**Hand-over note: visit to the lunar ice team**

The customer is a space research institute looking for water ice in polar craters that never see the sun. Wheels can't cope with the crater walls, and the lander has to stay in the light. They need a legged lunar crater hopper. It flies by rocket from a sunlit rim to the crater floor, walks to a spot, drills for ice and flies back to charge from its solar panel.

They will take two craft a year. This is a premium product: a lost mission costs far more than the craft.

What they need:
- Dry mass of 120 kg at most, and tanks for 40 kg of hydrazine.
- Thrust of at least 1.3 times the fuelled weight on the Moon.
- Touchdown at 2.1 m/s on rough ground, then walking.
- Clearance for 350 mm stones when standing.
- On the lander it stands inside 2.3 x 2.3 m, 1.1 m high.
- The lander holds it by four release pins on a 1,000 mm square. There is one pin a side, at one level, 300 mm right of the side's middle seen from outside. Each needs a 10 mm hole.
- Ice sampled from at least 270 mm deep, and its water vapour delivered to their analyser (110 x 200 x 85 mm, 2.6 kg).
- Their infrared camera (620 g) must be aimed at the ground close by.
- 28 V supply, and 120 W from a sun that stays within a few degrees of the horizon.
- Two hours in shadow with all heaters and instruments on.
- Vacuum, sharp dust, and shadow colder than -150 C. The hydrazine must not freeze.
- One action from outside must make motors and propellant valves dead for ground work.

Our maker is a small precision sheet-metal and machining shop. It can't lay up carbon fibre, and two craft a year won't pay for dies or moulds. Assembly is by hand.

---

**1. What a landing asks of each foot**

I budget 95 kg dry, but the detailed pieces add up to about 106 kg. I therefore check with 106 + 45 kg of hydrazine = 151 kg, which weighs 245 N on the Moon. At 2.1 m/s it brings 0.5 x 151 x 2.1² = 333 J. Sinking 260 mm adds 64 J. Shared by six feet over that travel, this is 254 N a foot, so I design for 300 N.

**2. Six legs, not four**

- Four legs would be lighter, but each foot would see 382 N. With the thigh 30 degrees below level that is 382 x 0.329 m = 126 N m at the hip, more than the 107 N m the reducer takes repeatedly. Six legs bring 300 N and 99 N m.
- Six legs also walk on alternate tripods. The lone middle foot then carries 42% of the weight, 104 N, or 34 N m at its hip.
- Four legs stand on the cut corners and two on the front and rear walls. The side walls stay free for drill and helium.

**3. One drive for all nineteen heavy axes**

- The motor gives 0.54 N m. Through 100:1 at 75% efficiency that is 40 N m rated, against the 34 N m above. A 50:1 set would give 20.
- The strain wave set can be driven backwards, which a worm can't. At landing the hips give way at 96 N m, so a level thigh (0.38 m) never sees the full 300 N.
- A spring-applied brake of 0.6 N m holds 60 N m at the output without power.
- The hip drive's crossed roller bearing is loaded hardest. At landing the knee's rod (section 4) pulls with 1 kN, 56 mm to the side of the bearing's middle. With the foot's own load that makes 1.2 kN across the bearing and 62 N m of tilt. On its 42 mm roller circle this counts as 1.2 kN + 2 x 62 N m / 0.042 m = 4.1 kN, against 8.36 kN.
- Eight M4 screws and four 3 mm dowels key each link to its hub.

**4. Knee driven from the hip**

A drive at the knee would put at least 0.7 kg on the end of a 380 mm thigh, near the dust. I put it beside the hip drive instead. A rocker, a 12 mm rod and a 55 mm spur form a parallelogram to the shank. A 300 N foot load puts about 1 kN in the rod.

The shank holds a sprung piston with 35 mm of stroke. Its spring runs from 11 to 400 N and stores 7 J, so it only covers the first moment until the hips yield. A load cell behind it tells the controller when the foot stands.

**5. A riveted box around four tanks**

- One sphere for 55 litres would be 472 mm across, but the body is 270 mm high. Four 300 mm spheres fit between crossed webs and hang 30 mm below the floor, each behind a spun guard.
- At 19 bar a 1.2 mm shell sees 1.9 x 149 / 2.4 = 118 MPa. Grade 2 titanium yields near 275.
- Milling the body from solid would start with some 750 kg of aluminium. Sheet with bent flanges needs no tooling. Flanged pieces are 5052, because 7075 would crack at a 2 mm bend. The flat floor and deck are 7075.
- The 296 mm helium bottle is too tall to stand in the body, and tanks, boxes and boards leave it no room to lie. It stands in a drum on the left.

**6. Thrust from the walls**

Sixteen 25 N thrusters sit on the front and rear walls, clear of the tanks. Eight are canted by 18 to 25 degrees for yaw. They lift 387 N together, but off centre. Throttling the outermost pair until they balance about the middle leaves some 345 N. The cants also push sideways, so the craft flies with a lean. Two 40 N thrusters fire upward.

**7. Squatting to drill**

- From standing height the mast would reach only 6 mm deep, so the 270 mm asked for would take 264 mm more length. At about 870 mm it already fills most of the 1,000 mm wall it stows along.
- Instead the mast swings plumb and the legs lower the body by 310 mm. The sleeve's sharp end then bites 10 mm and anchors the drill. The auger's tip starts 14 mm above ground, so 330 mm of feed bores 316 mm.
- A fuelled squat asks up to 41 N x 0.38 m = 16 N m of each hip, as the thigh passes level.
- Pushing down lifts the craft: 95 x 1.62 x 671 / (671 + 548) = 85 N tips it when dry. The controller stops at 70 N.
- With so little push, ice needs blows. A cam lifts a sprung hammer 7 mm for up to 0.69 J, five times a second.
- One winch pulls the head both ways by wire: 1.2 N m / 11.5 mm = 104 N.
- A brush sweeps the cuttings into a small oven, and a heated hose takes the vapour to the analyser.

**8. A panel that faces a low sun**

Flat on the deck, a panel would catch under a tenth of a sun 5 degrees high. This one folds down for flight, where two motor latches hold it, then rises upright and turns 170 degrees each way. It carries 39 modules of 3.6 W, 140 W in all.

**9. Power, leads and the safe state**

- Heaters take 288 W (tanks 160, boards 72, thrusters 36, valves 20) and instruments up to 336 W. Two hours need 1,250 Wh. One 840 Wh battery falls short, so there are two.
- Each leg has its own driver board. Pitch cables pass under the swing axis with slack, and the foot's lead runs inside the thigh.
- Wall and floor holes pass the drive cables' plugs before a split grommet goes in.
- Pulling the arming plug drops the drive contactor and the propulsion relay. Brakes close and the thrusters' valves spring shut.
- The panel's latches and the analyser, which feeds the oven, also hang on the drive contactor, by a 3 A fuse. On the instrument supply, two latch motors and the oven's motor would stay live with the plug out. Their worm gears hold without power. The price is that the analyser is dead too while the plug is out.
- The infrared camera is clamped to the front right shank, so the leg aims it.

**How it is made**

- Floor, deck, walls, webs: laser-cut; walls and webs also bent.
- Tank shells, guards, drum cans: spun.
- Hip plates, fittings, knee pieces, drill head: milled 7075.
- Drive rings, hubs, cases: turned, with bearing seats bored in one chucking where they must line up.
- Leg tubes: sawn drawn tube, bonded and riveted to milled ends; the shank's lower end takes a turned, bonded guide.
- Hammer, cam, gears: hardened 42CrMo4.
- Bought: motors, reducers, bearings, thrusters, valves, batteries, oven, instruments.

**Order of assembly**

1. Rivet webs and walls to the floor, and screw in the leg fittings.
2. Build and fit the mast drive and the legs.
3. Fit the panel's foot, thrusters, boards, valves and wall instruments.
4. Lower in the welded, blanketed tanks, then batteries and boxes.
5. Weld pipes, lay cables, close the deck.
6. Add drum, drill and panel.

To change a box, the panel is turned outward, then the drum and the deck come off; the tanks stay in. For the battery under the helium regulator, the welded pipes above it must be cut too. Before the drum comes off or a pipe is cut, the helium must be let off and the tanks drained and flushed through the fill valves, because hydrazine is poisonous and burns.

**Check against the brief**

- Dry mass 120 kg: 95 budgeted, about 106 counted; to be weighed.
- Hydrazine 40 kg: met, 45 kg with about 10 litres left for gas.
- Thrust 1.3: 345 N / 245 N = 1.4 by hand sum, if the weight sits in the middle. Its true centre must be worked out, then the trim tested.
- Landing at 2.1 m/s: not shown for rough ground. The sum needs all six feet; if fewer touch first, the hips sink further, and that travel must be worked out, then tested.
- Stones 350 mm: met under the body, 416 mm at the landing camera. Missed beside the front right foot, where the infrared camera's tip stands only about 47 mm over the ground. Before release it must move to the body, above 350 mm and clear of the legs and the thrusters' jets, where the legs aim it by leaning the craft; that place has still to be found.
- Stowed size: met, about 2,020 mm over the knees and 920 mm high over the whip antennas.
- Release pins: places and holes met, 10 mm in a titanium plate on each side; launch loads to be tested.
- Depth 270 mm: met by geometry, 316 mm, or 306 if ice stops the sleeve biting. Squat loads are hand sums, and lifting the cuttings into the oven is to be tested.
- Analyser and camera: both carried. The hose to the analyser is drawn, but how much vapour arrives is to be tested. The camera's aim must be worked out with its new place.
- 28 V supply: met, two 28 V batteries feed one 28 V bus.
- 120 W: the modules are rated at 140 W facing the sun; what heat and the charger take from that is to be tested.
- Two hours' shadow: the battery sum leaves about 430 Wh for drives, the infrared camera, and the heaters of pipes and batteries; these must still be summed, and the whole tested.
- Cold, dust, vacuum: to be tested. Tanks, valves, thrusters and pipes are heated, but that the hydrazine stays liquid isn't shown until their heat loss is worked out.
- Safe state: met by the wiring. The arming plug kills the motors of legs, mast, panel, latches, drill and oven, and the propellant valves.
- Cost: not costed.

Weak spots still open:
- Four close dowels plus a pilot over-locate each output hub and may not all go in. A tolerance sum must show that they do, or two must go and the torque be summed again.
- Some driver-board resistors are estimated at 176 C against 150 allowed, so they must change; which ones stay cool enough and fit the board has still to be worked out.
- The foot sensor and camera plugs are alike but wired differently, so one must become another type.
- Laser-cut edges need breaking by hand where the sheet isn't tumbled.
- When drilling, the return pulley's plates clear the ground by only 12 mm, the oven by 40 mm and the landing camera by 106 mm, so the spot must be flat. The ice team must say whether its craters offer that; if not, the pulley and the oven must move up.
- The rear right thigh can't rise fully while the mast is stowed. How much rise is left for walking and landing must be worked out.

The model doesn't have the changes called for above yet: it still has the infrared camera on the front right shank, the driver-board resistors that run too hot and the two like plugs.

design.py (build123d, millimetres) builds the pieces and their assembly, and ends with product, the parts list, where each made piece names the folder of its shop programs. Its other words: bodies: what moves as one, the first standing still; joins: how the copies of a body hold; joints: a tree, each at 0 in the pose drawn; stops: copies that meet at the end of a range; loops: pins that close a linkage; couples: gears, screws, belts and cables; followers: pushed along until they touch; springs: their two ends; cables: drawn only; order: each copy with the way it comes from, and how far; show: about six seconds of the product at work; digs: goes into the ground; yearly: how many are made in a year; spec: the ratings, loads, sizes and flows of such a product; drives: what moves each axis; tools: tool points with their payload; balances: it walks, flies, swims or balances. Part 1 of 5:

FILE: design.py
"""Six-legged lunar crater hopper: a flat rocket craft on active legs, with a folding solar panel and an ice drill."""

import math

from build123d import *


SIDE, CORNER = 1000, 60
BELLY, TOP = 465, 735
FLOOR_T, DECK_T, WALL_T, CORNER_T = 2, 2.5, 1.5, 3
FLANGE, BEND_R = 24, 2
HALF = SIDE / 2
INNER = HALF - WALL_T
WALL_END = HALF - CORNER
WALL_LOW, WALL_HIGH = BELLY + FLOOR_T, TOP - DECK_T
SEAM = 15  # rivets and screws from the back of a flange
FLOOR_RIVETS = (-375, -225, -75, 75, 225, 375)
DECK_SCREWS = (-400, -140, 140, 400)
WEB_SEAMS = (70, 270, 440)  # from the middle
WEB_RIVET_Z, WEB_CROSS_Z = (630, 700), (510, 600, 690)
WEB_END = INNER - 20  # where a web's flanges stop short of the wall's
CORNER_FACE = (SIDE - CORNER) / math.sqrt(2)
CORNER_LOW, CORNER_HIGH, CORNER_TAB = 604, 728, 38
CORNER_RIVET_X, CORNER_RIVET_Z = 420, (622, 712)
DECK_RIB, DECK_RING, DECK_BAND, DECK_RIM = 35, 440, 50, 55
WALL_SLOTS = ((-47, 637, 36, 90), (47, 637, 36, 90), (-150, 675, 80, 34), (150, 675, 80, 34))  # x, z, wide, high
HARNESS_LANE, HARNESS_SLOT = 345, (575, 30, 150)  # middle, width and height of the way through each web
WEB_WINDOW = (85, 600, 80)  # from the middle, height, diameter
PLUG_WAY, SENSOR_WAY, SLOT_R = 32, 12, 8  # holes that pass a cable's Mini-Fit or JST plug; a split grommet follows it
HIP_TIE, MAST_TIE, YOKE_TIE = (26, 16, 18), (18, 10, 16), (10, 9, 18)  # place, bundle, and its height over the base
RIVET_D, RIVET_HOLE, CLINCH_HOLE, STANDOFF_HOLE = 4, 4.1, 5.4, 4.2
CLEAR = {3: 3.4, 4: 4.5, 5: 5.5, 6: 6.6, 8: 9, 10: 10.5}
PITCH = {3: 0.5, 4: 0.7, 5: 0.8, 6: 1, 8: 1.25, 10: 1.5}
LEAD_IN = 0.4

# Drive: z runs from the output face to the tail, the foot faces -y
DRIVE_D, DRIVE_FOOT, FOOT_W, FOOT_SEAT = 74, 40, 58, 1.5
FOOT_X, FOOT_Z, FOOT_THREAD = 22, (14, 33), 10
FOOT_HOLES = [(x, z) for x in (-FOOT_X, FOOT_X) for z in FOOT_Z]
HUB_D, HUB_T, HUB_PILOT, LINK_FLOOR, LINK_RECESS = 40, 6, 16, 3, 33
DOWEL_D, DOWEL_L, DOWEL_OUT, DOWELS, DOWEL_PRESS, DOWEL_SLIP = 3, 24, 2.5, 4, 2.98, 3.03  # ISO 2338; they key link, hub and flexspline
SEAL_D, SEAL_Z, SEAL_T = 46, 2.5, 3.2
CROSS_BORE, CROSS_D, CROSS_B, CROSS_PITCH = 30, 55, 10, 42.1  # crossed roller bearing
HOUSING_Z, SPACER_T, CUP_ROOM = 7, 2, 53
RATIO, REDUCER_PEAK = 100, 107  # the reducer bears 191 N m for a moment
SPLINE_D, SPLINE_T, SPLINE_PCD, SPLINE_HOLES, SPLINE_PD = 70, 7.5, 62, 12, 50.8  # strain wave set, size 20
CUP_L, CUP_BOSS, CUP_BOSS_T, CUP_PCD, CUP_SCREWS = 21.3, 32, 4.3, 24, 8
WAVE_HUB, WAVE_RISE, WAVE_BORE = 20.9, 4.7, 9
CUP_Z = HUB_T + CROSS_B + SPACER_T
SPLINE_Z = CUP_Z + CUP_L
WAVE_TOP = SPLINE_Z + SPLINE_T + WAVE_RISE
WAVE_SET_Z = WAVE_TOP - WAVE_RISE / 2
SPLINE_SEAT, CLAMP_T, ROD_BOSS, KEY_WAY = 3.5, 2.5, 5, 3.2
CASE_Z, CASE_FLANGE, CASE_D, CASE_END, CASE_STEP = 52, 4, 54, 91, 88
STATOR_D, STATOR_BORE, STATOR_Z, STATOR_L, WINDING, ROTOR_BORE, AIR_GAP = 50, 35, 61, 18, 4, 26, 0.6
FRONT_BEARING, FRONT_BEARING_Z = (10, 19, 5), 53  # 6800
FRONT_PRESS, REAR_PRESS = 0.02, 0.006  # interference of the rotor's bearings: N7 in the shield, k5 on the shaft
REAR_BEARING, REAR_BEARING_Z, ROTOR_SHIM, END_FLOAT = (8, 16, 5), 84, (12.5, 15.7, 0.7), 0.1  # 688; with its shim it holds the wave generator in the cup
SHAFT_END, SHAFT_BORE, NOSE_BORE, SHAFT_FLAT, ROD_D, ROD_END = 110, 4.2, 5, 0.5, 3, 112.5
BRAKE_D, BRAKE_L, BRAKE_PCD, LEAD_R = 48, 15, 42, 22
COVER_BORE, COVER_FLOOR, TAIL = 51, 117, 119
BOARD_Z, TERMINAL_Y = COVER_FLOOR - 2.5, -16  # the encoder board's underside, and the face of its terminal block
LEAD_Z, LEAD_D, LEAD_HOLE, LEAD_OUT = 111, 6, 9, 10  # the drive's own cable
MOTOR_RATED, MOTOR_PEAK, GEAR_EFFICIENCY, DRIVE_SPEED = 0.54, 1.55, 0.75, 300  # 0.049 N m/A: 5450 rpm on 28 V

# Legs: each is drawn in its own plane, x along the link and z across
HIP_Z, HIP_REACH, HIP_GAP = 520, 80, 60
SIDE_SWING, CORNER_SWING, CORNER_TOE = 570, 472 * math.sqrt(2), 15
SWING_Z = HIP_Z - DRIVE_FOOT + FOOT_SEAT
PLATE_T, PLATE_GAP, ROOT_T, HIP_WAY, SWING_LOOP = 13, 66, 10, 42, 30
THIGH, THIGH_DROP, THIGH_D, THIGH_WALL = 380, 30, 35, 2
THIGH_FACE, LINK_HUB_R = 19, 22
ROOT_BLOCK, ROOT_SHOULDER, EYE_SHOULDER, THIGH_SPIGOT, GLUE_GAP = 30, 46, 68, 40, 0.3
EYE_R, EYE_W, EYE_PORT = 14, 24, 42
SPIGOT_GRIP, TUBE_RIVET = 5, 20
KNEE_BUSH = (10, 12, 9, 18, 1)  # ISO 3547: bore, outside, length, flange, its thickness
FORK_W, FORK_GAP, FORK_BRIDGE, FORK_SHOULDER, FORK_SPIGOT = 40, 26.2, 42, 50, 35
SHANK_LEAN, SHANK_OFFSET, SHANK_D, SHANK_WALL, SHANK_TUBE_END, SHANK_END = 35, 20, 32, 1.5, 263, 340
SPUR, SPUR_RISE, SPUR_R, ROCKER_T = 55, 75, 8, 8
KNEE_ROD_D, KNEE_ROD_Z, KNEE_ROD_GAP, KNEE_ROD_THREAD = 12, -26, 22, 17
ROD_BALL, ROD_BALL_W, ROD_EYE, ROD_EYE_W, ROD_STUD = 12.7, 9, 20, 6.75, 36  # ISO 12240-4 rod end M6
CELL_D, CELL_L, CELL_BUTTON = 28, 12, (10, 4)  # load cell, plunger, spring and guide inside the shank
BUFFER_SPRING = dict(wire=3.2, outer=19, active_coils=21, free_length=131, fitted_length=130)  # 11 to 400 N; a standing foot on the Moon pushes with 21
PISTON_D, PISTON_HEAD, PISTON_HEAD_L, PISTON_BORE, STROKE, PLUNGER_L = 24, 28.5, 6, 20, 35, 75
BUTTON_AT = FORK_SHOULDER + FORK_SPIGOT + CELL_L + CELL_BUTTON[1]
PISTON_TOP, SPRING_AT = BUTTON_AT + STROKE, BUTTON_AT + PLUNGER_L
PISTON_DEEP = SPRING_AT + BUFFER_SPRING["fitted_length"] - PISTON_TOP
GUIDE_L, GUIDE_LIP, GUIDE_BORE, STOP_PIN, STOP_PIN_AT = SHANK_TUBE_END - PISTON_TOP - PISTON_HEAD_L, 6, 25, 5, 168
GUIDE_BUSH, WIPER = (24, 27, 15), (24, 29, 3)  # ISO 3547 bushes at both ends of the guide, and the wiper in its lip
ANKLE_Z, ANKLE_BALL, ANKLE_NECK, ANKLE_PIN, ANKLE_PIN_L, ANKLE_TILT = 14, 17.9, 9, 8, 10, 25
PAD_D, PAD_H, PAD_SOLE, PAD_FLOOR, PAD_RING, PAD_RING_T, PAD_PCD = 68, 30, 24, 17, 34, 2, 26
HIP_RANGE, CRANK_RANGE, KNEE_RANGE = (-40, 100), (-75, 65), (-70, 60)  # the crank ends short of the swing drive; the knee's angle is the crank's less the hip's
FITTING_H, FITTING_Z = 44, SWING_Z + sum(FOOT_Z) / 2
CORNER_BOLTS = ((372, 13), (372, -13), (336, 0))  # along the wall, and from the fitting's middle
TONGUE_BOLTS = ((478, 12), (478, -12), (440, 12), (440, -12))
TONGUE_T, TONGUE_END, CORNER_BEAM = 10, 428, 14
HOLD_DOWN_PIN, HOLD_DOWN_T = 300, 3
CLAMP_AT, CLAMP_W, CLAMP_H, CLAMP_SCREWS, PINCH_Y = (115, 155), 14, 22, 25.5, -24
CAMERA_LEG, MAST_LEG = "front right", "rear right"  # the rear right thigh rises fully only once the mast stands
CAMERA_BOX, CAMERA_TUBE = (85, 165, 55, -48, 32), (36, 288)  # from, to, high, left, right; diameter, end

# Tanks and thrusters
TANK_D, TANK_T, TANK_AT, TANK_Z = 300, 1.2, 175, 585
TANK_RING_D, TANK_RING_T, TANK_PCD, TANK_SCREWS, TANK_HOLE = 236, 5, 220, 6, 200
STAY_Z, STAY_T, STAY_RIVET, STAY_RIVET_Z = 700, 1, 32, 716
PORT_HOLE, PORT_L, PIPE_D, PIPE_BORE = 8, 27, 6, 4  # a 6 x 1 stub, butt-welded to its pipe by an orbital head
PORT_SIDE, GAS_PORT, OUTLET = -135, 60, 70  # the ports face the corner; degrees from the dome's and the bowl's pole
TRAP_D, TRAP_H, TRAP_T, VANES, VANE_W, VANE_T = 100, 28, 0.5, 4, 35, 0.5
BLANKET_T, BLANKET_CAP, GUARD_GAP, GUARD_T, GUARD_BEND = 3, 117.3, 6, 1, 4
THRUSTERS = ((-366, 668, 20), (-272, 672, 18), (-236, 572, 20), (-140, 552, 25), (95, 552, 0), (138, 594, 0), (183, 548, 0), (230, 612, 0))  # x, z, cant; mirrored on the rear wall, so that they trim yaw
UP_THRUSTERS = ((-376, 708), (-298, 708))
NOZZLE_D, NOZZLE_L, NOZZLE_OUT, CUP_D, CUP_RISE, CUP_OUT = 40, 95, 20, 62, 124, 25
POST_L, POST_SIZE, POST_SCREWS, THRUSTER_FLANGE = 10, (40, 22), [(-14, 0), (14, 0)], 5  # the screws' holes in the wall set the cant
THRUSTER_VALVE, THRUSTER_INLET, THRUSTER_LEAD = (16, 34), (-3, 8), 4.5  # diameter and length; the inlet's place and length; the lead's place
VALVE_AT, VALVE_SIZE, VALVE_BOLTS, CROSS_FEED = (408, 628), (86, 60, 25), (-32, 32), 12
DRUM_AT, DRUM_D, DRUM_H, DRUM_T, DRUM_EDGE, DRUM_FLANGE, DRUM_PCD, DRUM_VENT = (-597, -225), 160, 150, 1, 30, 188, 175, 10
SHELF_T, SHELF_SCREWS = 5, (-40, 40)
BOTTLE_D, BOTTLE_L, BOTTLE_END, BOTTLE_WALL, BOTTLE_FLANGE = 152, 296, 50, 5, 3  # 4.2 l at 350 bar are 1270 bar l; emptying the tanks at 19 bar takes 1130
NECK_D, NECK_L, NECK_HOLE = 20, 30, 24  # with a flare union for 4 mm pipe

# Bought boxes: wall (front, right, rear, left), place along it and height, size, screws, and where its lead leaves
BOX_FOOT = 3
WALL_BOXES = {
    "Relay radio": (0, (425, 697), (170, 80, 62), [(x, y) for x in (-72, -32) for y in (-24, 20)], (-52, -2)),
    "Stereo camera": (1, (-360, 675), (100, 80, 28), [(-32, -25), (-32, 25), (32, -25), (32, 25)], (0, 0)),
    "Flood lamp": (1, (-170, 680), (50, 72, 24), [(0, -25), (0, 25)], (0, 0)),
    "Sun sensor": (1, (-65, 678), (44, 44, 18), [(-14, -14), (14, 14)], (0, 0)),
    "Arming plug": (1, (-215, 612), (44, 26, 16), [(-15, 0), (15, 0)], (0, 0)),
    "Landing camera": (1, (-90, 480), (56, 60, 18), [(-19, 14), (19, 14)], (0, 14)),
    "Mast sensor": (1, (365, 678), (110, 76, 19), [(-40, -25), (-40, 25), (25, -25), (25, 25)], (0, 0)),
    "Star sensor": (3, (-15, 730), (130, 100, 105), [(x, y) for x in (-45, 52) for y in (-40, -12)], (-22, -26)),
}
WHIPS, WHIP_Z, WHIP_L, WHIP_LEAN, WHIP_SCREWS = ((-390, 20), (-300, -20)), 706, 220, 18, [(0, -14), (0, 14)]  # along the wall, and splay
STUBS, STUB_L = ((-78, -17), (76, 30)), 88  # along the radio, lean
REGULATOR = (3, (110, 650), (120, 60, 40), [(-45, 0), (45, 0)], (0, 0))
FLOOR_BOXES = {  # place, size
    "Battery": ([(-415, -145), (-415, 145)], (110, 220, 130)),
    "Power unit": ([(415, -205)], (110, 110, 110)),
    "Computer": ([(415, -85)], (110, 110, 70)),
    "Analyser": ([(415, 150)], (110, 200, 85)),
}
BOARD_SIZE, BOARD_T, BOARD_POSTS, STANDOFF_L = (150, 100), 1.6, [(x, y) for x in (-70, 70) for y in (-45, 45)], 10
BOARD_DRIVES, BOARD_BUS, BOARD_SENSORS = [(x, 40) for x in (-44, 0, 44)], (-48, -38), [(36, -42), (54, -42)]
CORNER_BOARD, SIDE_BOARD, SPARE_BOARD, CORNER_GROMMET, SIDE_GROMMET = 525, (115, -395), (-160, -400), 594, (70, -457)

PANEL_AT, PANEL_HINGE, PANEL_SET, PANEL_T = 492, 55, 25.3, 1.2
PANEL_OUTLINE = ((165, 15), (165, 175), (505, 485), (505, 810), (355, 947))
PANEL_SLOT, PANEL_HOLES, PANEL_NOTCH = (96, 100, 645), (197, (467, 817), 12), (36, 28)
SPAR, SPAR_WALL, SPAR_L, SPAR_ROOT, SPAR_SPREAD, SPAR_SCREWS = 15, 1, 880, (9, 38), 6, (20, 60)
RIB_L, RIB_AT, INSERT, INSERT_L = 390, (100, 645), 12.7, 80
CELL_SIZE, CELL_PITCH = (136, 74, 0.6), (142, 87.5)
JUNCTION_AT, JUNCTION, RIBBON_T = (CELL_PITCH[0] / 2, 110), (40, 30, 10), 0.6
BRACKET_W, BRACKET_Z, BRACKET_ROOM, BRACKET_SCREWS, MOUNT_SCREWS = 48, (-50, -8), 8, [(x, z) for x in (-14, 14) for z in (-39, -17)], [(x, y) for x in (-18, 18) for y in (-14, 14)]
TURN_BUSH, TURN_SET_Z, MOUNT_T = (20, 23, 11.5, 30, 1.5), -26, 3
YOKE_Z, YOKE_T, YOKE_CHEEK, YOKE_PCD, LEVER_W, LEVER_T = 6, 8, 25, 28, 42, 7
YOKE_W, CHEEK_T, CHEEK_SCREWS = 36, 10, (-13, 13)  # the second cheek bears the lever's trunnion
STRIKER_AT, STRIKER_D, STRIKER_SEAT, STRIKER_CONE, STRIKER_SHANK, STRIKER_NECK, STRIKER_L = 567, 22, 3, (10, 7, 3, 7.5), 10, 7.6, 28.5  # along a spar; the cone's radii, start and length
LATCH_D, LATCH_L, LATCH_CUP, LATCH_SCREWS, BOLT_D, BOLT_AT = 28, 48, 22, [(-19, 0), (19, 0)], 8, (6.5, -7)  # the bolt's place beside the striker and under the deck's top
TURN_MOTOR, RAISE_MOTOR = (32, 72, 26, 3, 8, 30), (52, 125, 40, 5, 12, 52)  # diameter, length, bolt circle, thread, shaft, its length
TURN_LEAD_Z, PANEL_WAY, PANEL_LEADS = TOP + BRACKET_Z[0] - MOUNT_T - TURN_MOTOR[1] + 10, (660, 60, 20), 21  # middle, width and height of the cables' slot

# Drill: z runs up the mast from its pivot, x away from the wall, y toward the auger
MAST_AT, MAST_STOWED = (548, 165, 640), 9
MAST, MAST_WALL, MAST_R, MAST_PLAY, MAST_ENDS = 30, 2, 3, 0.5, (-280, 520)
MAST_FACE, MAST_HOLE, MAST_SHELF_H, MAST_GROMMET = 502, 78, 31.5, (-84, 58)
DOUBLER, DOUBLER_RIVETS = (124, 254, 3), [(y, z) for y in (-52, 52) for z in (485, 540, 660, 714)]
SADDLE_SCREWS, MAST_SHELF_SCREWS = [(y, z) for y in (-7, 7) for z in (-27, 27)], [(y, z) for y in (-42, 42) for z in (-8, 8)]
MAST_PLATE_T, PULLEY_RIVETS, WINCH_RIVETS, RIVET_X, WHEEL_BEYOND, WIRE_R = 3, (8, 26), (10, 74), -7, 18, 11.5
AXLE_D, AXLE_END, KEEPER_D, KEEPER_AT = 8, 6, 3, 15.8  # the pulley's axle, its ends, and the pin that keeps the wire in the groove
ADJUSTER_L, ADJUSTER_HEAD, ADJUSTER_OUT = 10, 4, 4
FEED, LINER, LINER_L, LINER_Z = 330, 38, 32, (366, 406)
AUGER_Y, AUGER_D, AUGER_TIP, AUGER_LEAD = 46, 16, -316, 40
HEAD_Z, HEAD_T, HEAD_LID, GEAR_ROOM = 395, 22, 10, 16
HEAD_SCREWS = ((-19, 24), (48, -2), (-19, 68), (50, 69))
GEAR_MODULE, GEAR_TEETH, PINION_TEETH, GEAR_W, BACKLASH = 1, 40, 24, 6, 0.12
PINION_X = GEAR_MODULE * (GEAR_TEETH + PINION_TEETH) / 2
HEAD_TOP = HEAD_Z + HEAD_T
HEAD_BUSH, CHUCK_L, CHUCK_GRIP, ANVIL_Z = (10, 12, 7, 18, 1), 32, 26, HEAD_TOP + 4
THRUST_WASHER, WASHER_SEAT = (10.2, 20, 1.5), 0.7  # ISO 6525, under the auger's gear
CHUCK_TOP = HEAD_Z - HEAD_LID - 1
HAMMER_D, HAMMER_L, HAMMER_WAY, SPRING_BORE, HAMMER_BLOCK, HAMMER_GRIP = 14, 36, 49, 13.5, (17, 30, 74, 80), 29
HAMMER_SCREWS, CAM_COVER_SCREWS = ((-12, 35), (12, 35)), ((-10, 52), (10, 52))
CAM_Z, CAM_Y, CAM_W, TAPPET, TAPPET_PIN, TAPPET_SEAT = HEAD_TOP + 18, 58, 5, 5, 4, 3.98
CAM_LOW, CAM_REST, CAM_TOP, CAM_DROP, CAM_UNDERCUT = 7, 8, 15, 235, 25  # the tappet's edge falls clear of the undercut step, so that the anvil takes the blow
CAM_LIFT, TAPPET_Z = CAM_TOP - CAM_REST, CAM_Z + CAM_REST + TAPPET / 2
HAMMER_SPRING = dict(wire=2, outer=13, active_coils=9, free_length=39, fitted_length=34)  # 58 to 140 N
DRILL_MOTOR, HAMMER_MOTOR, ANGLE_HEAD = (28, 80, 22, 3, 6, 20), (28, 62, 22, 3, 6, 19), 28  # the hammer's motor lies along the mast, clear of the rear right leg
FOOT_BLOCK_Z, FOOT_BLOCK_T, SLEEVE_D = -245, 22, 22
SLEEVE_END, SLEEVE_BITE = -340, 10  # the sleeve's tip, and its depth in the ground with the return pulley still clear
SQUAT, SQUAT_STEPS = MAST_AT[2] + SLEEVE_END + SLEEVE_BITE, 4  # to drill, the legs lower the body until the plumb mast's sleeve is anchored
FOOT_SCREW = (8, FOOT_BLOCK_Z + FOOT_BLOCK_T / 2)
BRUSH_D, BRUSH_REACH, BRUSH_ANGLE, CHUTE_AT, CHUTE_SIZE = 24, 17, 45, 32, (32, 28)
OVEN_AT, OVEN_SIZE, OVEN_SCREWS, OVEN_PORTS = (33, 42), (38, 44, 45), [(33, 25), (46, 25)], ((41, -28), (47, -18))  # hose and lead: x, and depth under the foot
OVEN_DRUM, OVEN_DRUM_Z, OVEN_CUP, OVEN_MOTOR = (26, 26), -26, 14, (16, 28)


UP, DOWN = (Align.CENTER, Align.CENTER, Align.MIN), (Align.CENTER, Align.CENTER, Align.MAX)
CUT = Mode.SUBTRACT


def sin(angle):
    return math.sin(math.radians(angle))


def cos(angle):
    return math.cos(math.radians(angle))


def polar(r, angle):
    return r * cos(angle), r * sin(angle)


def facing(point, way, x=None):
    """A place whose z axis points along way."""
    return Plane(origin=point, x_dir=x, z_dir=way).location


def circle_of(pcd, count, z=0, start=0):
    return [Pos(*polar(pcd / 2, start + 360 * k / count), z) for k in range(count)]


def half(*points):
    """Half section of a round piece, as (r, z) or (r, z, chamfer)."""
    corners = []
    for before, (r, z, *edge), after in zip(points[-1:] + points, points, points[1:] + points[:1]):
        here = Vector(r, 0, z)
        corners += [here + (Vector(p[0], 0, p[1]) - here).normalized() * edge[0] for p in (before, after)] if edge else [here]
    return Face(Wire.make_polygon(corners))


def joined(corners):
    """The face inside corners, each a point or an arc's three points, counter-clockwise."""
    edges = []
    for corner, after in zip(corners, corners[1:] + corners[:1]):
        if len(corner) == 3:
            edges.append(Edge.make_three_point_arc(*corner))
        if (corner[-1] - after[0]).length > 1e-6:
            edges.append(Edge.make_line(corner[-1], after[0]))
    face = Face(Wire(edges))
    return face if face.normal_at().Z > 0 else -face


def rounded(*points):
    """An outline through (x, y) or (x, y, corner radius)."""
    corners = []
    for before, (x, y, *radius), after in zip(points[-1:] + points, points, points[1:] + points[:1]):
        here = Vector(x, y)
        a, b = ((Vector(*p[:2]) - here).normalized() for p in (before, after))
        angle, r = a.get_angle(b) / 2, sum(radius)
        reach = r * cos(angle) / sin(angle)
        corners.append([here + a * reach, here + (a + b).normalized() * (r / sin(angle) - r), here + b * reach] if r else [here])
    return joined(corners)


def around(*circles):
    """An outline drawn taut, counter-clockwise, round circles (x, y, r); a negative r is a hollow."""
    ways = [math.degrees(math.atan2(b[1] - a[1], b[0] - a[0]) - math.acos((a[2] - b[2]) / math.dist(a[:2], b[:2]))) for a, b in zip(circles, circles[1:] + circles[:1])]
    corners = []
    for (x, y, r), start, end in zip(circles, ways[-1:] + ways, ways):
        sweep = (end - start) % 360 - 360 * (r < 0)
        corners.append([Vector(x, y) + Vector(*polar(r, start + sweep * k)) for k in ((0, 0.5, 1) if r else (0,))])
    return joined(corners)


def bore(d, depth):
    """A hole from z = 0 down."""
    return Solid.make_cylinder(d / 2, depth, Plane.XY.offset(-depth))


def tapped(d, depth):
    """A blind thread from z = 0 down, with its core hole running on."""
    return bore(d, depth).fuse(bore(round(d - PITCH[d] + 0.001, 1), depth + 2 * PITCH[d]))


def bend_radius(t):
    return max(BEND_R, t)


def lip(length, leg, t, angle=90):
    """A flange: it leaves the edge of a sheet that lies from z = 0 to t at y < 0, and bends up; leg is measured outside."""
    radius = bend_radius(t)
    back = (radius + t) * math.tan(math.radians(angle / 2))
    outer, inner = ([Vector(0, r * sin(a), radius + t - r * cos(a)) for a in (0, angle / 2, angle)] for r in (radius + t, radius))
    run = Vector(0, cos(angle), sin(angle)) * (leg - back)
    tip = [outer[2], outer[2] + run, inner[2] + run, inner[2]]
    edges = [Edge.make_three_point_arc(*outer), *(Edge.make_line(a, b) for a, b in zip(tip, tip[1:])), Edge.make_three_point_arc(*inner), Edge.make_line(inner[0], outer[0])]
    return Solid.extrude(Face(Wire(edges)), (length, 0, 0)).translate((-length / 2, 0, 0))


# Standard parts

def make_cap_screw(d, length):
    """ISO 4762."""
    head, key = {3: (5.5, 2.5), 4: (7, 3), 5: (8.5, 4), 6: (10, 5)}[d]
    with BuildPart() as screw:
        revolve(half((0, -length), (d / 2, -length, 0.12 * d), (d / 2, 0), (head / 2, 0), (head / 2, d, 0.1 * d), (0, d)), Axis.Z)
        with BuildSketch(Plane.XY.offset(d)):
            RegularPolygon(key / 2, 6, major_radius=False)
        extrude(amount=-0.55 * d, mode=CUT)
    return screw.part


def make_button_screw(d, length):
    """ISO 7380."""
    head, key = {3: (5.7, 2), 4: (7.6, 2.5), 5: (9.5, 3), 6: (10.5, 4)}[d]
    high = 0.55 * d
    with BuildPart() as screw:
        revolve(half((0, -length), (d / 2, -length, 0.12 * d), (d / 2, 0), (head / 2, 0), (head / 2, 0.15 * high), (0.4 * head, 0.6 * high), (0.64 * key, high), (0, high)), Axis.Z)
        with BuildSketch(Plane.XY.offset(high)):
            RegularPolygon(key / 2, 6, major_radius=False)
        extrude(amount=-0.6 * high, mode=CUT)
    return screw.part


def make_set_screw(d, length):
    """ISO 4026."""
    with BuildPart() as screw:
        revolve(half((0, -length), (d / 2, -length, 0.12 * d), (d / 2, 0), (0, 0)), Axis.Z)
        with BuildSketch():
            RegularPolygon(d / 4, 6, major_radius=False)
        extrude(amount=-0.4 * length, mode=CUT)
    return screw.part


def make_shoulder_screw(d, length, thread, tail):
    """ISO 7379: the shoulder runs from z = 0 down, the thread beyond it."""
    head, high = 1.6 * d, 0.7 * d
    with BuildPart() as screw:
        revolve(half((0, -length - tail), (thread / 2, -length - tail, 0.6), (thread / 2, -length), (d / 2 - 0.02, -length), (d / 2 - 0.02, 0), (head / 2, 0), (head / 2, high, 0.5), (0, high)), Axis.Z)
        with BuildSketch(Plane.XY.offset(high)):
            RegularPolygon(d / 4, 6, major_radius=False)
        extrude(amount=-0.55 * high, mode=CUT)
    return screw.part


def make_nut(d, high, collar=0):
    """ISO 4035, or ISO 10511 with its collar."""
    flats = {4: 7, 6: 10, 8: 13}[d]
    with BuildPart() as nut:
        with BuildSketch():
            RegularPolygon(flats / 2, 6, major_radius=False)
        extrude(amount=high)
        if collar:
            Cylinder(0.47 * flats, high + collar, align=UP)
        Hole(d / 2)
    return nut.part


def make_circlip():
    """DIN 471 20 x 1.2."""
    with BuildPart() as ring:
        with BuildSketch():
            with Locations((0, 0.5)):
                Circle(11.6)
            with Locations((0, -9.5)):
                Rectangle(11.6, 6)
                Rectangle(3.6, 10, mode=CUT)
            Circle(9.5, mode=CUT)
            with Locations((-3.8, -10.8), (3.8, -10.8)):
                Circle(1, mode=CUT)
        extrude(amount=1.2)
    return ring.part


def make_dowel(d, length):
    """ISO 2338."""
    with BuildPart() as pin:
        revolve(half((0, 0), (d / 2, 0, 0.3), (d / 2, length, 0.3), (0, length)), Axis.Z)
    return pin.part


def make_clinch_nut():
    with BuildPart() as nut:
        revolve(half((2, -0.9), (CLINCH_HOLE / 2, -0.9), (CLINCH_HOLE / 2, 0), (3.95, 0), (3.95, 2), (2, 2)), Axis.Z)
    return nut.part


def make_rivet(grip):
    """ISO 15977 blind rivet, as set."""
    r = RIVET_D / 2
    with BuildPart() as rivet:
        revolve(half((0, 0.5), (1.2, 0.5), (1.2, 1.7), (2.7, 1.4), (4.2, 0.6), (4.2, 0), (r, 0), (r, -grip), (2.9, -grip - 1.2), (2.2, -grip - 4), (0, -grip - 5)), Axis.Z)
    return rivet.part


def make_sleeve(inside, outside, length):
    """Standoffs, washers, bearing rings and coil springs."""
    with BuildPart() as sleeve:
        Cylinder(outside / 2, length, align=UP)
        if inside:
            Hole(inside / 2)
    return sleeve.part


def make_inner_ring(d, outside, wide):
    return make_sleeve(d, d + 0.32 * (outside - d), wide)


def make_outer_ring(d, outside, wide):
    return make_sleeve(d + 0.32 * (outside - d) + 0.1, outside, wide)


def make_flanged_bush(d, outside, length, flange, t):
    """ISO 3547 PTFE-lined bush: its flange lies on z = 0."""
    with BuildPart() as bush:
        revolve(half((d / 2, t - length), (outside / 2, t - length, 0.3), (outside / 2, 0), (flange / 2, 0), (flange / 2, t), (d / 2, t, 0.3)), Axis.Z)
    return bush.part


def make_spring_pin(d, length):
    """ISO 8752, as fitted."""
    with BuildPart() as pin:
        revolve(half((d / 2 - 1, 0), (d / 2 - 0.5, 0), (d / 2, 1), (d / 2, length - 1), (d / 2 - 0.5, length), (d / 2 - 1, length)), Axis.Z)
        Box(d, 0.6, length, align=(Align.MIN, Align.CENTER, Align.MIN), mode=CUT)
    return pin.part


def make_stopper(hole):
    """It shuts a set screw's way against dust; its head lies on z = 0."""
    with BuildPart() as stopper:
        revolve(half((0, -3), (hole / 2 + 0.1, -3, 0.5), (hole / 2 + 0.1, 0), (hole / 2 + 1, 0), (hole / 2 + 1, 1, 0.4), (0, 1)), Axis.Z)
    return stopper.part


def make_grommet(hole, inside, t):
    """Its groove lies from z = 0 to t."""
    r = hole / 2
    with BuildPart() as grommet:
        revolve(half((inside / 2, -2), (r - 0.5, -2), (r + 0.9, 0), (r, 0), (r, t), (r + 2.5, t), (r + 2.5, t + 2, 1), (inside / 2, t + 2)), Axis.Z)
    return grommet.part


def make_slot_grommet(wide, high, sheet):
    with BuildPart() as grommet:
        for start, t, over in ((-1, 1, 0.9), (0, sheet, 0), (sheet, 2, 2.5)):
            with BuildSketch(Plane.XY.offset(start)):
                RectangleRounded(wide + 2 * over, high + 2 * over, SLOT_R + over)
                RectangleRounded(wide - 4, high - 4, SLOT_R - 2, mode=CUT)
            extrude(amount=t)
    return grommet.part


def make_cable_tie(bundle, high):
    """On a base that is bonded to z = 0; the cables run along x."""
    with BuildPart() as tie:
        Box(8, 16, 1.5, align=UP)
        Box(3, 4, high, align=UP)
        with Locations(facing((0, 0, high), (1, 0, 0))):
            Cylinder(bundle / 2 + 1, 4)
            Hole(bundle / 2)
    return tie.part


# The drive of all leg axes and of the mast

def tie_screws(z=0):
    return circle_of(SPLINE_PCD, SPLINE_HOLES, z, 180 / SPLINE_HOLES)


def dowel_spots(z=0):
    return circle_of(CUP_PCD, DOWELS, z, 180 / CUP_SCREWS)


def make_drive_housing():
    r, top = DRIVE_D / 2, SPLINE_Z + SPLINE_SEAT
    with BuildPart() as housing:
        with BuildSketch(Plane.XY.offset(HOUSING_Z)):
            add(around((0, 0, r), (2 - FOOT_W / 2, 2 - DRIVE_FOOT, 2), (FOOT_W / 2 - 2, 2 - DRIVE_FOOT, 2)))
        extrude(amount=top - HOUSING_Z)
        rib = HUB_T + CROSS_B
        revolve(half((0, HOUSING_Z), (CROSS_D / 2 + LEAD_IN, HOUSING_Z), (CROSS_D / 2, HOUSING_Z + LEAD_IN), (CROSS_D / 2, rib), (24, rib), (24, CUP_Z), (CUP_ROOM / 2, CUP_Z), (CUP_ROOM / 2, SPLINE_Z),
                     (SPLINE_D / 2, SPLINE_Z), (SPLINE_D / 2, top - LEAD_IN), (SPLINE_D / 2 + LEAD_IN, top), (0, top)), Axis.Z, mode=CUT)
        with Locations(*tie_screws(SPLINE_Z)):
            add(bore(CLEAR[3], SPLINE_Z), mode=CUT)
        with Locations(*[facing((x, -DRIVE_FOOT, z), (0, -1, 0)) for x, z in FOOT_HOLES]):
            add(tapped(5, FOOT_THREAD), mode=CUT)
    return housing.part


def make_bearing_ring():
    r, top = DRIVE_D / 2, HOUSING_Z - 0.1
    with BuildPart() as ring:
        revolve(half((HUB_D / 2 + 0.5, 1), (r, 1, 0.5), (r, top), (CROSS_D / 2, top, 0.3), (CROSS_D / 2, HUB_T), (SEAL_D / 2, HUB_T, 0.3), (SEAL_D / 2, SEAL_Z), (HUB_D / 2 + 0.5, SEAL_Z)), Axis.Z)
        with Locations(*tie_screws()):
            Hole(1.5)
    return ring.part


def make_seal():
    with BuildPart() as seal:  # its lip is drawn as it lies on the hub, not as free
        revolve(half((HUB_D / 2, 0), (SEAL_D / 2 + 0.04, 0, 0.3), (SEAL_D / 2 + 0.04, SEAL_T), (HUB_D / 2, SEAL_T), (HUB_D / 2, SEAL_T - 0.8), (HUB_D / 2 + 1, 1.6), (HUB_D / 2, 1.6)), Axis.Z)
    return seal.part


def make_output_hub():
    """Its threads take the flexspline's screws from inside and the link's from outside."""
    pilot, seat, back = HUB_PILOT / 2 - 0.015, CROSS_BORE / 2, HUB_T + CROSS_B - 0.1
    with BuildPart() as hub:
        revolve(half((0, 0.2 - LINK_FLOOR), (pilot, 0.2 - LINK_FLOOR, LEAD_IN), (pilot, 0), (HUB_D / 2, 0, LEAD_IN), (HUB_D / 2, HUB_T), (seat, HUB_T), (seat, back, LEAD_IN), (pilot, back), (pilot, CUP_Z + 2, LEAD_IN), (0, CUP_Z + 2)), Axis.Z)
        with Locations(*circle_of(CUP_PCD, CUP_SCREWS)):
            Hole(2)
        with Locations(*dowel_spots()):
            Hole(DOWEL_PRESS / 2)
    return hub.part


def make_hub_spacer():
    with BuildPart() as spacer:
        revolve(half((HUB_PILOT / 2 + 0.1, 0), (HUB_D / 2, 0), (HUB_D / 2, SPACER_T, LEAD_IN), (HUB_PILOT / 2 + 0.1, SPACER_T)), Axis.Z)
        with Locations(*circle_of(CUP_PCD, CUP_SCREWS)):
            Hole(CLEAR[4] / 2)
        with Locations(*dowel_spots()):
            Hole(KEY_WAY / 2)
    return spacer.part


def make_clamp_ring():
    """Eight screws draw it onto the flexspline's boss; it carries the encoder rod."""
    pilot, seat = HUB_PILOT / 2 - 0.015, ROD_D / 2 + 0.01
    with BuildPart() as ring:
        revolve(half((seat, -2), (pilot, -2, LEAD_IN), (pilot, 0), (CUP_BOSS / 2, 0, LEAD_IN), (CUP_BOSS / 2, CLAMP_T, LEAD_IN), (6, CLAMP_T), (6, ROD_BOSS, LEAD_IN), (seat, ROD_BOSS)), Axis.Z)
        with Locations(*circle_of(CUP_PCD, CUP_SCREWS)):
            Hole(CLEAR[4] / 2)
    return ring.part


def make_encoder_rod():
    with BuildPart() as rod:
        Cylinder(ROD_D / 2, ROD_END - CUP_Z - CUP_BOSS_T + 2, align=UP)
    return rod.part


def make_motor_shield():
    r, low, face, (_, ring, wide) = DRIVE_D / 2, SPLINE_Z + SPLINE_T - SPLINE_SEAT, SPLINE_Z + SPLINE_T, FRONT_BEARING
    spigot, top, seat = STATOR_D / 2 - 0.015, FRONT_BEARING_Z + wide, ring - FRONT_PRESS
    with BuildPart() as shield:
        revolve(half((SPLINE_D / 2, low, LEAD_IN), (r, low), (r, CASE_Z), (spigot, CASE_Z), (spigot, CASE_Z + 2.5, LEAD_IN), (13, CASE_Z + 2.5), (13, top, LEAD_IN), (seat / 2, top, LEAD_IN), (seat / 2, FRONT_BEARING_Z),
                     (8, FRONT_BEARING_Z), (8, CASE_Z), (12, CASE_Z), (12, face + 0.3), (CUP_ROOM / 2, face + 0.3), (CUP_ROOM / 2, face), (SPLINE_D / 2, face)), Axis.Z)
        with Locations(*tie_screws()):
            Hole(CLEAR[3] / 2)
        with Locations(facing((0, -r, WAVE_SET_Z), (0, -1, 0))):  # way to the wave generator's set screw
            add(bore(KEY_WAY, r), mode=CUT)
    return shield.part


def make_motor_case():
    r, flange, shoulder, (_, seat, wide) = CASE_D / 2, CASE_Z + CASE_FLANGE, STATOR_Z + STATOR_L, REAR_BEARING
    spigot, floor = COVER_BORE / 2 - 0.025, REAR_BEARING_Z + wide + ROTOR_SHIM[2] + END_FLOAT
    with BuildPart() as case:
        revolve(half((STATOR_D / 2, CASE_Z, LEAD_IN), (DRIVE_D / 2, CASE_Z), (DRIVE_D / 2, flange, 0.5), (r, flange), (r, CASE_STEP), (spigot, CASE_STEP), (spigot, CASE_END, LEAD_IN), (6.75, CASE_END), (6.75, floor),
                     (seat / 2, floor), (seat / 2, REAR_BEARING_Z, LEAD_IN), (24, REAR_BEARING_Z), (24, shoulder), (STATOR_D / 2, shoulder)), Axis.Z)
        with Locations(*tie_screws()):
            Hole(CLEAR[3] / 2)
        with Locations(*circle_of(BRAKE_PCD, 3, start=90)):
            Hole(1.5)
        with Locations((LEAD_R, 0)):
            Hole(1.7)
    return case.part


def make_rotor_shaft():
    (front, _, wide), (rear, _, _) = FRONT_BEARING, REAR_BEARING
    nose, seat, tail, low, high = WAVE_BORE / 2 - 0.01, ROTOR_BORE / 2 - 0.015, (rear + REAR_PRESS) / 2, STATOR_Z - 2, STATOR_Z + STATOR_L + 2
    with BuildPart() as shaft:
        revolve(half((NOSE_BORE / 2, SPLINE_Z), (nose, SPLINE_Z, LEAD_IN), (nose, WAVE_TOP), (front / 2, WAVE_TOP, 0.2), (front / 2, FRONT_BEARING_Z + wide), (6.25, FRONT_BEARING_Z + wide), (6.25, low), (seat, low, LEAD_IN), (seat, high),
                     (14, high), (14, high + 1.5), (5.2, high + 1.5), (5.2, REAR_BEARING_Z), (tail, REAR_BEARING_Z), (tail, SHAFT_END, LEAD_IN), (SHAFT_BORE / 2, SHAFT_END),
                     (SHAFT_BORE / 2, high - 2), (NOSE_BORE / 2, high - 2.15)), Axis.Z)
        for d, start, end in ((WAVE_BORE, SPLINE_Z, WAVE_TOP), (rear, CASE_END, SHAFT_END)):  # flats for the set screw and the brake's hub
            with Locations((0, SHAFT_FLAT - d / 2, start)):
                Box(d, d, end - start, align=(Align.CENTER, Align.MAX, Align.MIN), mode=CUT)
    return shaft.part


def make_tail_cover():
    r, low = CASE_D / 2, CASE_STEP + 0.2
    with BuildPart() as cover:
        revolve(half((COVER_BORE / 2, low, LEAD_IN), (r, low), (r, TAIL, 1), (0, TAIL), (0, COVER_FLOOR), (COVER_BORE / 2, COVER_FLOOR)), Axis.Z)
        with Locations(*circle_of(BRAKE_PCD, 3, TAIL, 90)):
            Hole(CLEAR[3] / 2)
        with Locations(facing((0, -r, LEAD_Z), (0, -1, 0))):
            add(bore(LEAD_HOLE, 5), mode=CUT)
    return cover.part


def make_cross_outer():
    r, v, mid = CROSS_PITCH / 2 + 0.25, 2.7, CROSS_B / 2
    with BuildPart() as ring:
        revolve(half((r, 0), (CROSS_D / 2, 0, 0.5), (CROSS_D / 2, CROSS_B, 0.5), (r, CROSS_B), (r, mid + v), (r + v, mid), (r, mid - v)), Axis.Z)
    return ring.part


def make_cross_inner():
    r, v, mid = CROSS_PITCH / 2 - 0.25, 3.1, CROSS_B / 2
    with BuildPart() as ring:  # the rollers are one ridge
        revolve(half((CROSS_BORE / 2, 0, 0.5), (r, 0), (r, mid - v), (r + v, mid), (r, mid + v), (r, CROSS_B), (CROSS_BORE / 2, CROSS_B, 0.5)), Axis.Z)
    return ring.part


def make_circular_spline():
    with BuildPart() as ring:
        revolve(half((0.501 * SPLINE_PD, 0), (SPLINE_D / 2, 0, 0.7), (SPLINE_D / 2, SPLINE_T, 0.7), (0.501 * SPLINE_PD, SPLINE_T)), Axis.Z)
        with Locations(*tie_screws()):
            Hole(1.75)
    return ring.part


def make_flexspline():
    r, t, boss, top = 0.4965 * SPLINE_PD, 0.6, CUP_BOSS / 2, CUP_L + SPLINE_T
    with BuildPart() as cup:
        revolve(half((HUB_PILOT / 2, 0), (boss, 0), (boss, 0.3), (r - 0.3, 0.3, 2.1), (r - 0.3, CUP_L - t), (r, CUP_L), (r, top), (r - 0.3 - t, top), (r - 0.3 - t, 0.3 + t, 1.8), (boss, 0.3 + t), (boss, CUP_BOSS_T), (HUB_PILOT / 2, CUP_BOSS_T)), Axis.Z)
        with Locations(*circle_of(CUP_PCD, CUP_SCREWS)):
            Hole(CLEAR[4] / 2)
        with Locations(*dowel_spots()):
            Hole(DOWEL_SLIP / 2)
    return cup.part


def make_wave_generator():
    r, rim, top = 0.475 * SPLINE_PD, SPLINE_T - 0.3, SPLINE_T + WAVE_RISE
    with BuildPart() as plug:  # its balls are not drawn
        revolve(half((WAVE_BORE / 2, 0), (r, 0), (r, rim), (r - 2, rim), (r - 2, rim / 2), (r - 4.6, rim / 2), (r - 4.6, rim), (WAVE_HUB / 2, rim), (WAVE_HUB / 2, top), (WAVE_BORE / 2, top)), Axis.Z)
        with Locations(facing((0, -WAVE_HUB / 2, WAVE_SET_Z - SPLINE_Z), (0, -1, 0))):
            add(bore(3, WAVE_HUB / 2), mode=CUT)
    return plug.part


def make_stator():
    r, inner, end = STATOR_D / 2, STATOR_BORE / 2, STATOR_L + WINDING
    with BuildPart() as stator:
        revolve(half((inner, 0), (inner + 1.3, 0), (inner + 1.3, -WINDING, 1.2), (r - 1.6, -WINDING, 1.2), (r - 1.6, 0), (r - 0.02, 0), (r - 0.02, STATOR_L), (r - 1.6, STATOR_L), (r - 1.6, end, 1.2), (inner + 1.3, end, 1.2), (inner + 1.3, STATOR_L), (inner, STATOR_L)), Axis.Z)
        with Locations((LEAD_R, 0, STATOR_L)):  # its three leads, to the encoder's board
            Cylinder(1.3, BOARD_Z - STATOR_Z - STATOR_L, align=UP)
    return stator.part


def make_rotor():
    return make_sleeve(ROTOR_BORE, STATOR_BORE - 2 * AIR_GAP, STATOR_L + 4)


def make_brake_body():
    r = BRAKE_D / 2
    with BuildPart() as brake:
        revolve(half((7, 0), (r, 0), (r, BRAKE_L, 0.5), (7, BRAKE_L), (7, 4.6), (18.2, 4.6), (18.2, 1.9), (7, 1.9)), Axis.Z)
        with Locations(*circle_of(BRAKE_PCD, 3, start=90)):
            Hole(1.6)
        with Locations((r, 0)):  # notch for the stator's leads
            Cylinder(r - LEAD_R + 2, BRAKE_L, align=UP, mode=CUT)
        with Locations((-LEAD_R + 2, 0, BRAKE_L)):  # its own two leads, to the encoder's board
            Cylinder(1, BOARD_Z - CASE_END - BRAKE_L, align=UP)
    return brake.part


def make_brake_disc():
    d = REAR_BEARING[0]
    with BuildPart() as disc:
        revolve(half((0, 0.5), (6.5, 0.5), (6.5, 2), (17.5, 2), (17.5, 4.5), (6.5, 4.5), (6.5, 9), (0, 9)), Axis.Z)
        with BuildSketch():
            Circle(d / 2 + 0.02)
            with Locations((0, SHAFT_FLAT - d / 2 - 0.02)):
                Rectangle(d, d, align=(Align.CENTER, Align.MAX), mode=CUT)
        extrude(amount=BRAKE_L, mode=CUT)
    return disc.part


def make_encoder_board():
    """It stands on three posts on the brake, and reads the rotor's ring and the output's magnet; the drive's cable ends on its terminal block."""
    seat = CASE_END + BRAKE_L
    with BuildPart() as board:
        with Locations((0, 0, BOARD_Z - seat)):
            Cylinder(24.5, 1.5, align=UP)
            with Locations((0, 0)):
                Box(5, 5, 0.6, align=DOWN)
            with Locations((0, 8, 0)):
                Box(4, 4, 3.8, align=DOWN)
            with Locations((0, TERMINAL_Y + 2, 0)):
                Box(22, 4, BOARD_Z - LEAD_Z + LEAD_D / 2, align=DOWN)
        with Locations(*circle_of(BRAKE_PCD, 3, start=90)):
            Cylinder(3, COVER_FLOOR - seat, align=UP)
            Hole(1.6)
    return board.part


def make_encoder_ring():
    return make_sleeve(REAR_BEARING[0] + 0.04, 19, 2.5)


def make_encoder_magnet():
    with BuildPart() as magnet:
        Cylinder(3.5, 3, align=UP)
        Cylinder(ROD_D / 2 + 0.02, 2, align=UP, mode=CUT)
    return magnet.part


def make_lead_bush():
    """It is slid along the drive's cable into the closed cover, and potted."""
    r, seat = LEAD_D / 2, LEAD_HOLE / 2 - 0.02
    with BuildPart() as bush:
        revolve(half((r, -2), (seat, -2, LEAD_IN), (seat, 0), (6, 0), (6, 2), (4.5, 3), (4, LEAD_OUT), (r, LEAD_OUT)), Axis.Z)
    return bush.part


# Legs

def output_face(t):
    """What a link t thick loses for a drive's hub, which lies on z = 0: pilot bore, holes for screws and dowels, and a recess for the heads."""
    with BuildPart() as room:
        revolve(half((0, 0), (HUB_PILOT / 2, 0), (HUB_PILOT / 2, -LINK_FLOOR), (LINK_RECESS / 2, -LINK_FLOOR), (LINK_RECESS / 2, -t), (0, -t)), Axis.Z)
        with Locations(*circle_of(CUP_PCD, CUP_SCREWS)):
            add(bore(CLEAR[4], t))
        with Locations(*dowel_spots()):
            add(bore(DOWEL_SLIP, t))
    return room.part

def make_hip_plate():
    """Its top lies on the swing drive's hub; x points out along the leg."""
    back, front, inside, outside = HIP_REACH - FOOT_W / 2 - 3, HIP_REACH + FOOT_W / 2 + 3, HIP_GAP / 2 + 4, HIP_GAP / 2 + 44
    prong = [(back - 4, outside, 6), (front, outside, 6), (front, inside, 3), (PLATE_GAP, inside, 10)]
    with BuildPart() as plate:
        with BuildSketch():
            add(rounded((-LINK_HUB_R, -LINK_HUB_R, LINK_HUB_R), (back - 22, -LINK_HUB_R, 20), *[(x, -y, r) for x, y, r in prong], *prong[::-1], (back - 22, LINK_HUB_R, 20), (-LINK_HUB_R, LINK_HUB_R, LINK_HUB_R)))
        extrude(amount=-PLATE_T)
        with Locations((HIP_REACH + 5, 0)):  # seat of the pitch drives
            Box(FOOT_W + 10, 3 * outside, FOOT_SEAT, align=DOWN, mode=CUT)
        add(output_face(PLATE_T), mode=CUT)
        with Locations(*[(HIP_REACH + x, side * (HIP_GAP / 2 + z)) for x, z in FOOT_HOLES for side in (-1, 1)]):
            Hole(CLEAR[5] / 2)
        with Locations((HIP_WAY, 0)):  # way of the foot sensor's lead
            Hole(SENSOR_WAY / 2)
    return plate.part


def spigot(d, wall, length):
    """A hollow spigot along +x for a tube, with its two rivet holes."""
    r = d / 2 - wall - GLUE_GAP / 2
    with BuildPart() as plug:
        with Locations(Rot(0, 90, 0)):
            Cylinder(r, length, align=UP)
        with Locations(facing((length, 0, 0), (1, 0, 0))):
            add(bore(d - 2 * SPIGOT_GRIP, length), mode=CUT)
        with Locations((TUBE_RIVET, 0, 0)):
            Hole(RIVET_HOLE / 2)
    return plug.part


def make_thigh_root():
    r = THIGH_D / 2
    with BuildPart() as root:
        with BuildSketch(Plane.XY.offset(THIGH_FACE)):
            add(around((0, 0, LINK_HUB_R), (ROOT_BLOCK, -r, 0), (ROOT_BLOCK, r, 0)))
        extrude(amount=-ROOT_T)
        with BuildSketch(Plane.YZ.offset(ROOT_BLOCK)):
            add(around((0, 0, r), (r, THIGH_FACE, 0), (-r, THIGH_FACE, 0)))
        extrude(amount=ROOT_SHOULDER - ROOT_BLOCK)
        with Locations((ROOT_SHOULDER, 0)):
            add(spigot(THIGH_D, THIGH_WALL, THIGH_SPIGOT))
        with Locations(facing((ROOT_SHOULDER, 0, 0), (1, 0, 0))):
            add(bore(16, ROOT_SHOULDER - ROOT_BLOCK), mode=CUT)
        with Locations((0, 0, THIGH_FACE)):
            add(output_face(ROOT_T), mode=CUT)
    return root.part


def make_thigh_tube():
    length = THIGH - ROOT_SHOULDER - EYE_SHOULDER
    with BuildPart() as tube:
        with BuildSketch(Plane.YZ):
            Circle(THIGH_D / 2)
            Circle(THIGH_D / 2 - THIGH_WALL, mode=CUT)
        extrude(amount=length)
        with Locations((TUBE_RIVET, 0), (length - TUBE_RIVET, 0)):
            Hole(RIVET_HOLE / 2)
    return tube.part


def make_knee_eye():
    """The knee pin runs along z; x points to the hip, and y down."""
    collar, r = EYE_SHOULDER - 3, THIGH_D / 2
    with BuildPart() as eye:
        with BuildSketch():
            add(around((0, 0, EYE_R), (collar - 4.5, -16.5, -4.5), (collar, -r, 0), (collar, r, 0), (collar - 4.5, 13.5, -4.5), (24, 29, -20)))
        extrude(amount=EYE_W / 2, both=True)
        revolve(Face(Wire.make_polygon([(collar - 8, r), (collar, r), (collar, 2 * r), (collar - 8, 2 * r)])), Axis.X, mode=CUT)
        with Locations(facing((collar, 0, 0), (1, 0, 0))):
            Cylinder(r, EYE_SHOULDER - collar, align=UP)
        with Locations((EYE_SHOULDER, 0)):
            add(spigot(THIGH_D, THIGH_WALL, THIGH_SPIGOT))
        Hole(KNEE_BUSH[1] / 2)
        with Locations(facing((EYE_SHOULDER, 0, 0), (1, 0, 0))):  # way of the foot sensor's lead
            add(bore(SENSOR_WAY, EYE_SHOULDER - EYE_PORT), mode=CUT)
        with Locations(facing((EYE_PORT, -EYE_R, 0), (0, -1, 0))):
            add(bore(SENSOR_WAY + 2, EYE_R + SENSOR_WAY / 2 + 0.5), mode=CUT)
    return eye.part


def make_knee_fork():
    """The knee pin runs along z; the shank lies along x, offset to +y."""
    r, tip = SHANK_D / 2, polar(SPUR, SPUR_RISE + 90 + SHANK_LEAN)
    with BuildPart() as fork:
        with BuildSketch():
            add(around((0, 0, 17), (FORK_SHOULDER, SHANK_OFFSET - r, 0), (FORK_SHOULDER, SHANK_OFFSET + r, 0), (2, SHANK_OFFSET + 2, r - 2)))
        extrude(amount=FORK_W / 2, both=True)
        with BuildSketch(Plane.XY.offset(-FORK_W / 2)):
            add(around((0, 0, 17), (2, SHANK_OFFSET + 2, r - 2), (*tip, SPUR_R)))
        extrude(amount=(FORK_W - FORK_GAP) / 2)
        with Locations((*tip, -FORK_W / 2)):
            Cylinder(4.5, -KNEE_ROD_Z - ROD_BALL_W / 2 - FORK_W / 2, align=DOWN)
            Hole(3)
        with BuildSketch(Plane.XZ):
            add(rounded((-SPUR, -FORK_GAP / 2), (FORK_BRIDGE, -FORK_GAP / 2, 6.5), (FORK_BRIDGE, FORK_GAP / 2, 6.5), (-SPUR, FORK_GAP / 2)))
        extrude(amount=SPUR, both=True, mode=CUT)
        with Locations((FORK_SHOULDER, SHANK_OFFSET)):
            add(spigot(SHANK_D, SHANK_WALL, FORK_SPIGOT))
        with Locations(facing((FORK_SHOULDER, SHANK_OFFSET, 0), (1, 0, 0))):
            add(bore(SENSOR_WAY, FORK_SHOULDER - FORK_BRIDGE), mode=CUT)
        Hole(KNEE_BUSH[0] / 2)
    return fork.part


def make_knee_rocker():
    """Its drive's hub lies on z = 0, above it."""
    with BuildPart() as rocker:
        extrude(around((0, 0, LINK_HUB_R), (SPUR, 0, SPUR_R)), -ROCKER_T)
        with Locations((SPUR, 0)):
            Cylinder(4.5, HIP_GAP - THIGH_FACE + KNEE_ROD_Z - ROD_BALL_W / 2, align=DOWN)
            Hole(3)
        add(output_face(ROCKER_T), mode=CUT)
    return rocker.part


def make_knee_rod():
    length = THIGH - 2 * KNEE_ROD_GAP
    with BuildPart() as rod:
        Cylinder(KNEE_ROD_D / 2, length, align=UP)
        with Locations(Rot(180, 0, 0), Pos(0, 0, length)):
            add(tapped(6, KNEE_ROD_THREAD), mode=CUT)
    return rod.part


def make_rod_end():
    with BuildPart() as eye:
        Cylinder(ROD_EYE / 2, ROD_EYE_W)
        with Locations(facing((7, 0, 0), (1, 0, 0))):
            Cylinder(3, ROD_STUD - 7, align=UP)
        Sphere(ROD_BALL / 2 + 0.03, mode=CUT)
    return eye.part


def make_rod_ball():
    with BuildPart() as ball:
        Sphere(ROD_BALL / 2)
        Box(ROD_BALL, ROD_BALL, ROD_BALL_W, mode=Mode.INTERSECT)
        Hole(3)
    return ball.part


def make_shank_tube():
    with BuildPart() as tube:
        with BuildSketch(Plane.YZ):
            Circle(SHANK_D / 2)
            Circle(SHANK_D / 2 - SHANK_WALL, mode=CUT)
        extrude(amount=SHANK_TUBE_END - FORK_SHOULDER)
        with Locations((TUBE_RIVET, 0)):
            Hole(RIVET_HOLE / 2)
        with Locations((STOP_PIN_AT - FORK_SHOULDER, 0)):
            Hole(STOP_PIN / 2)
    return tube.part


def make_load_cell():
    r, (button, high) = SHANK_D / 2 - SPIGOT_GRIP - 0.03, CELL_BUTTON
    with BuildPart() as cell:
        revolve(half((0, -4), (r, -4, 0.5), (r, 0), (CELL_D / 2, 0), (CELL_D / 2, CELL_L), (button / 2, CELL_L), (button / 2, CELL_L + high, 1), (0, CELL_L + high)), Axis.Z)
    return cell.part


def make_spring_plunger():
    """It slides in the piston and carries the spring's whole force to the cell's button; the stop pin passes it with play."""
    r = PISTON_BORE / 2 - 0.15
    with BuildPart() as plunger:
        revolve(half((0, 0), (r, 0, 1), (r, PLUNGER_L, LEAD_IN), (0, PLUNGER_L)), Axis.Z)
        with Locations(facing((0, 0, STOP_PIN_AT - BUTTON_AT), (0, 1, 0))):
            Hole(STOP_PIN / 2 + 1)
    return plunger.part


def make_buffer_spring():
    spring = BUFFER_SPRING
    return make_sleeve(spring["outer"] - 2 * spring["wire"], spring["outer"], spring["fitted_length"])


def make_piston_guide():
    """z = 0 is the tube's end."""
    r, seat, (_, bush, long), (_, wiper, wide) = GUIDE_BORE / 2, SHANK_D / 2 - SHANK_WALL - GLUE_GAP / 2, GUIDE_BUSH, WIPER
    lip_floor = GUIDE_LIP - wide
    with BuildPart() as guide:
        revolve(half((bush / 2, -GUIDE_L, 0.2), (seat, -GUIDE_L, 0.2), (seat, 0), (SHANK_D / 2, 0), (SHANK_D / 2, GUIDE_LIP, 0.5), (wiper / 2, GUIDE_LIP, 0.3), (wiper / 2, lip_floor), (bush / 2, lip_floor, 0.3),
                     (bush / 2, lip_floor - long), (r, lip_floor - long), (r, long - GUIDE_L), (bush / 2, long - GUIDE_L)), Axis.Z)
        with Locations(facing((0, 0, STOP_PIN_AT - SHANK_TUBE_END), (0, 1, 0))):
            Hole(STOP_PIN / 2)
    return guide.part


def make_wiper():
    r, outside, wide = WIPER[0] / 2, WIPER[1] / 2 - 0.03, WIPER[2]
    with BuildPart() as wiper:  # its lip is drawn as it lies on the piston, not as free
        revolve(half((r + 0.6, 0), (outside, 0, 0.3), (outside, wide), (r + 1, wide), (r - 0.03, wide + 1), (r - 0.03, wide)), Axis.Z)
    return wiper.part


def make_piston():
    """z runs from its head to the ankle, whose face is level in the stance; the slot lies along z and is cut through along y."""
    r, length, head = PISTON_D / 2 - 0.04, SHANK_END - PISTON_TOP, PISTON_HEAD_L
    ankle = facing((0, 0, length), (sin(SHANK_LEAN), 0, cos(SHANK_LEAN)))
    with BuildPart() as piston:
        revolve(half((PISTON_BORE / 2, 0), (PISTON_HEAD / 2, 0, LEAD_IN), (PISTON_HEAD / 2, head), (r, head), (r, length + r), (0, length + r), (0, PISTON_DEEP), (PISTON_BORE / 2, PISTON_DEEP)), Axis.Z)
        with Locations(ankle):
            Box(2 * PISTON_D, 2 * PISTON_D, PISTON_D, align=UP, mode=CUT)
            add(bore(ANKLE_PIN, ANKLE_PIN_L + 1), mode=CUT)
        with BuildSketch(Plane.XZ):
            with Locations((0, STOP_PIN_AT - PISTON_TOP + STROKE / 2 - 0.05)):
                SlotCenterToCenter(STROKE, STOP_PIN + 0.1, rotation=90)
        extrude(amount=PISTON_D, both=True, mode=CUT)
    return piston.part


def ankle_drop():
    return HIP_Z - THIGH * sin(THIGH_DROP) - SHANK_END * cos(SHANK_LEAN) - SHANK_OFFSET * sin(SHANK_LEAN) - ANKLE_Z
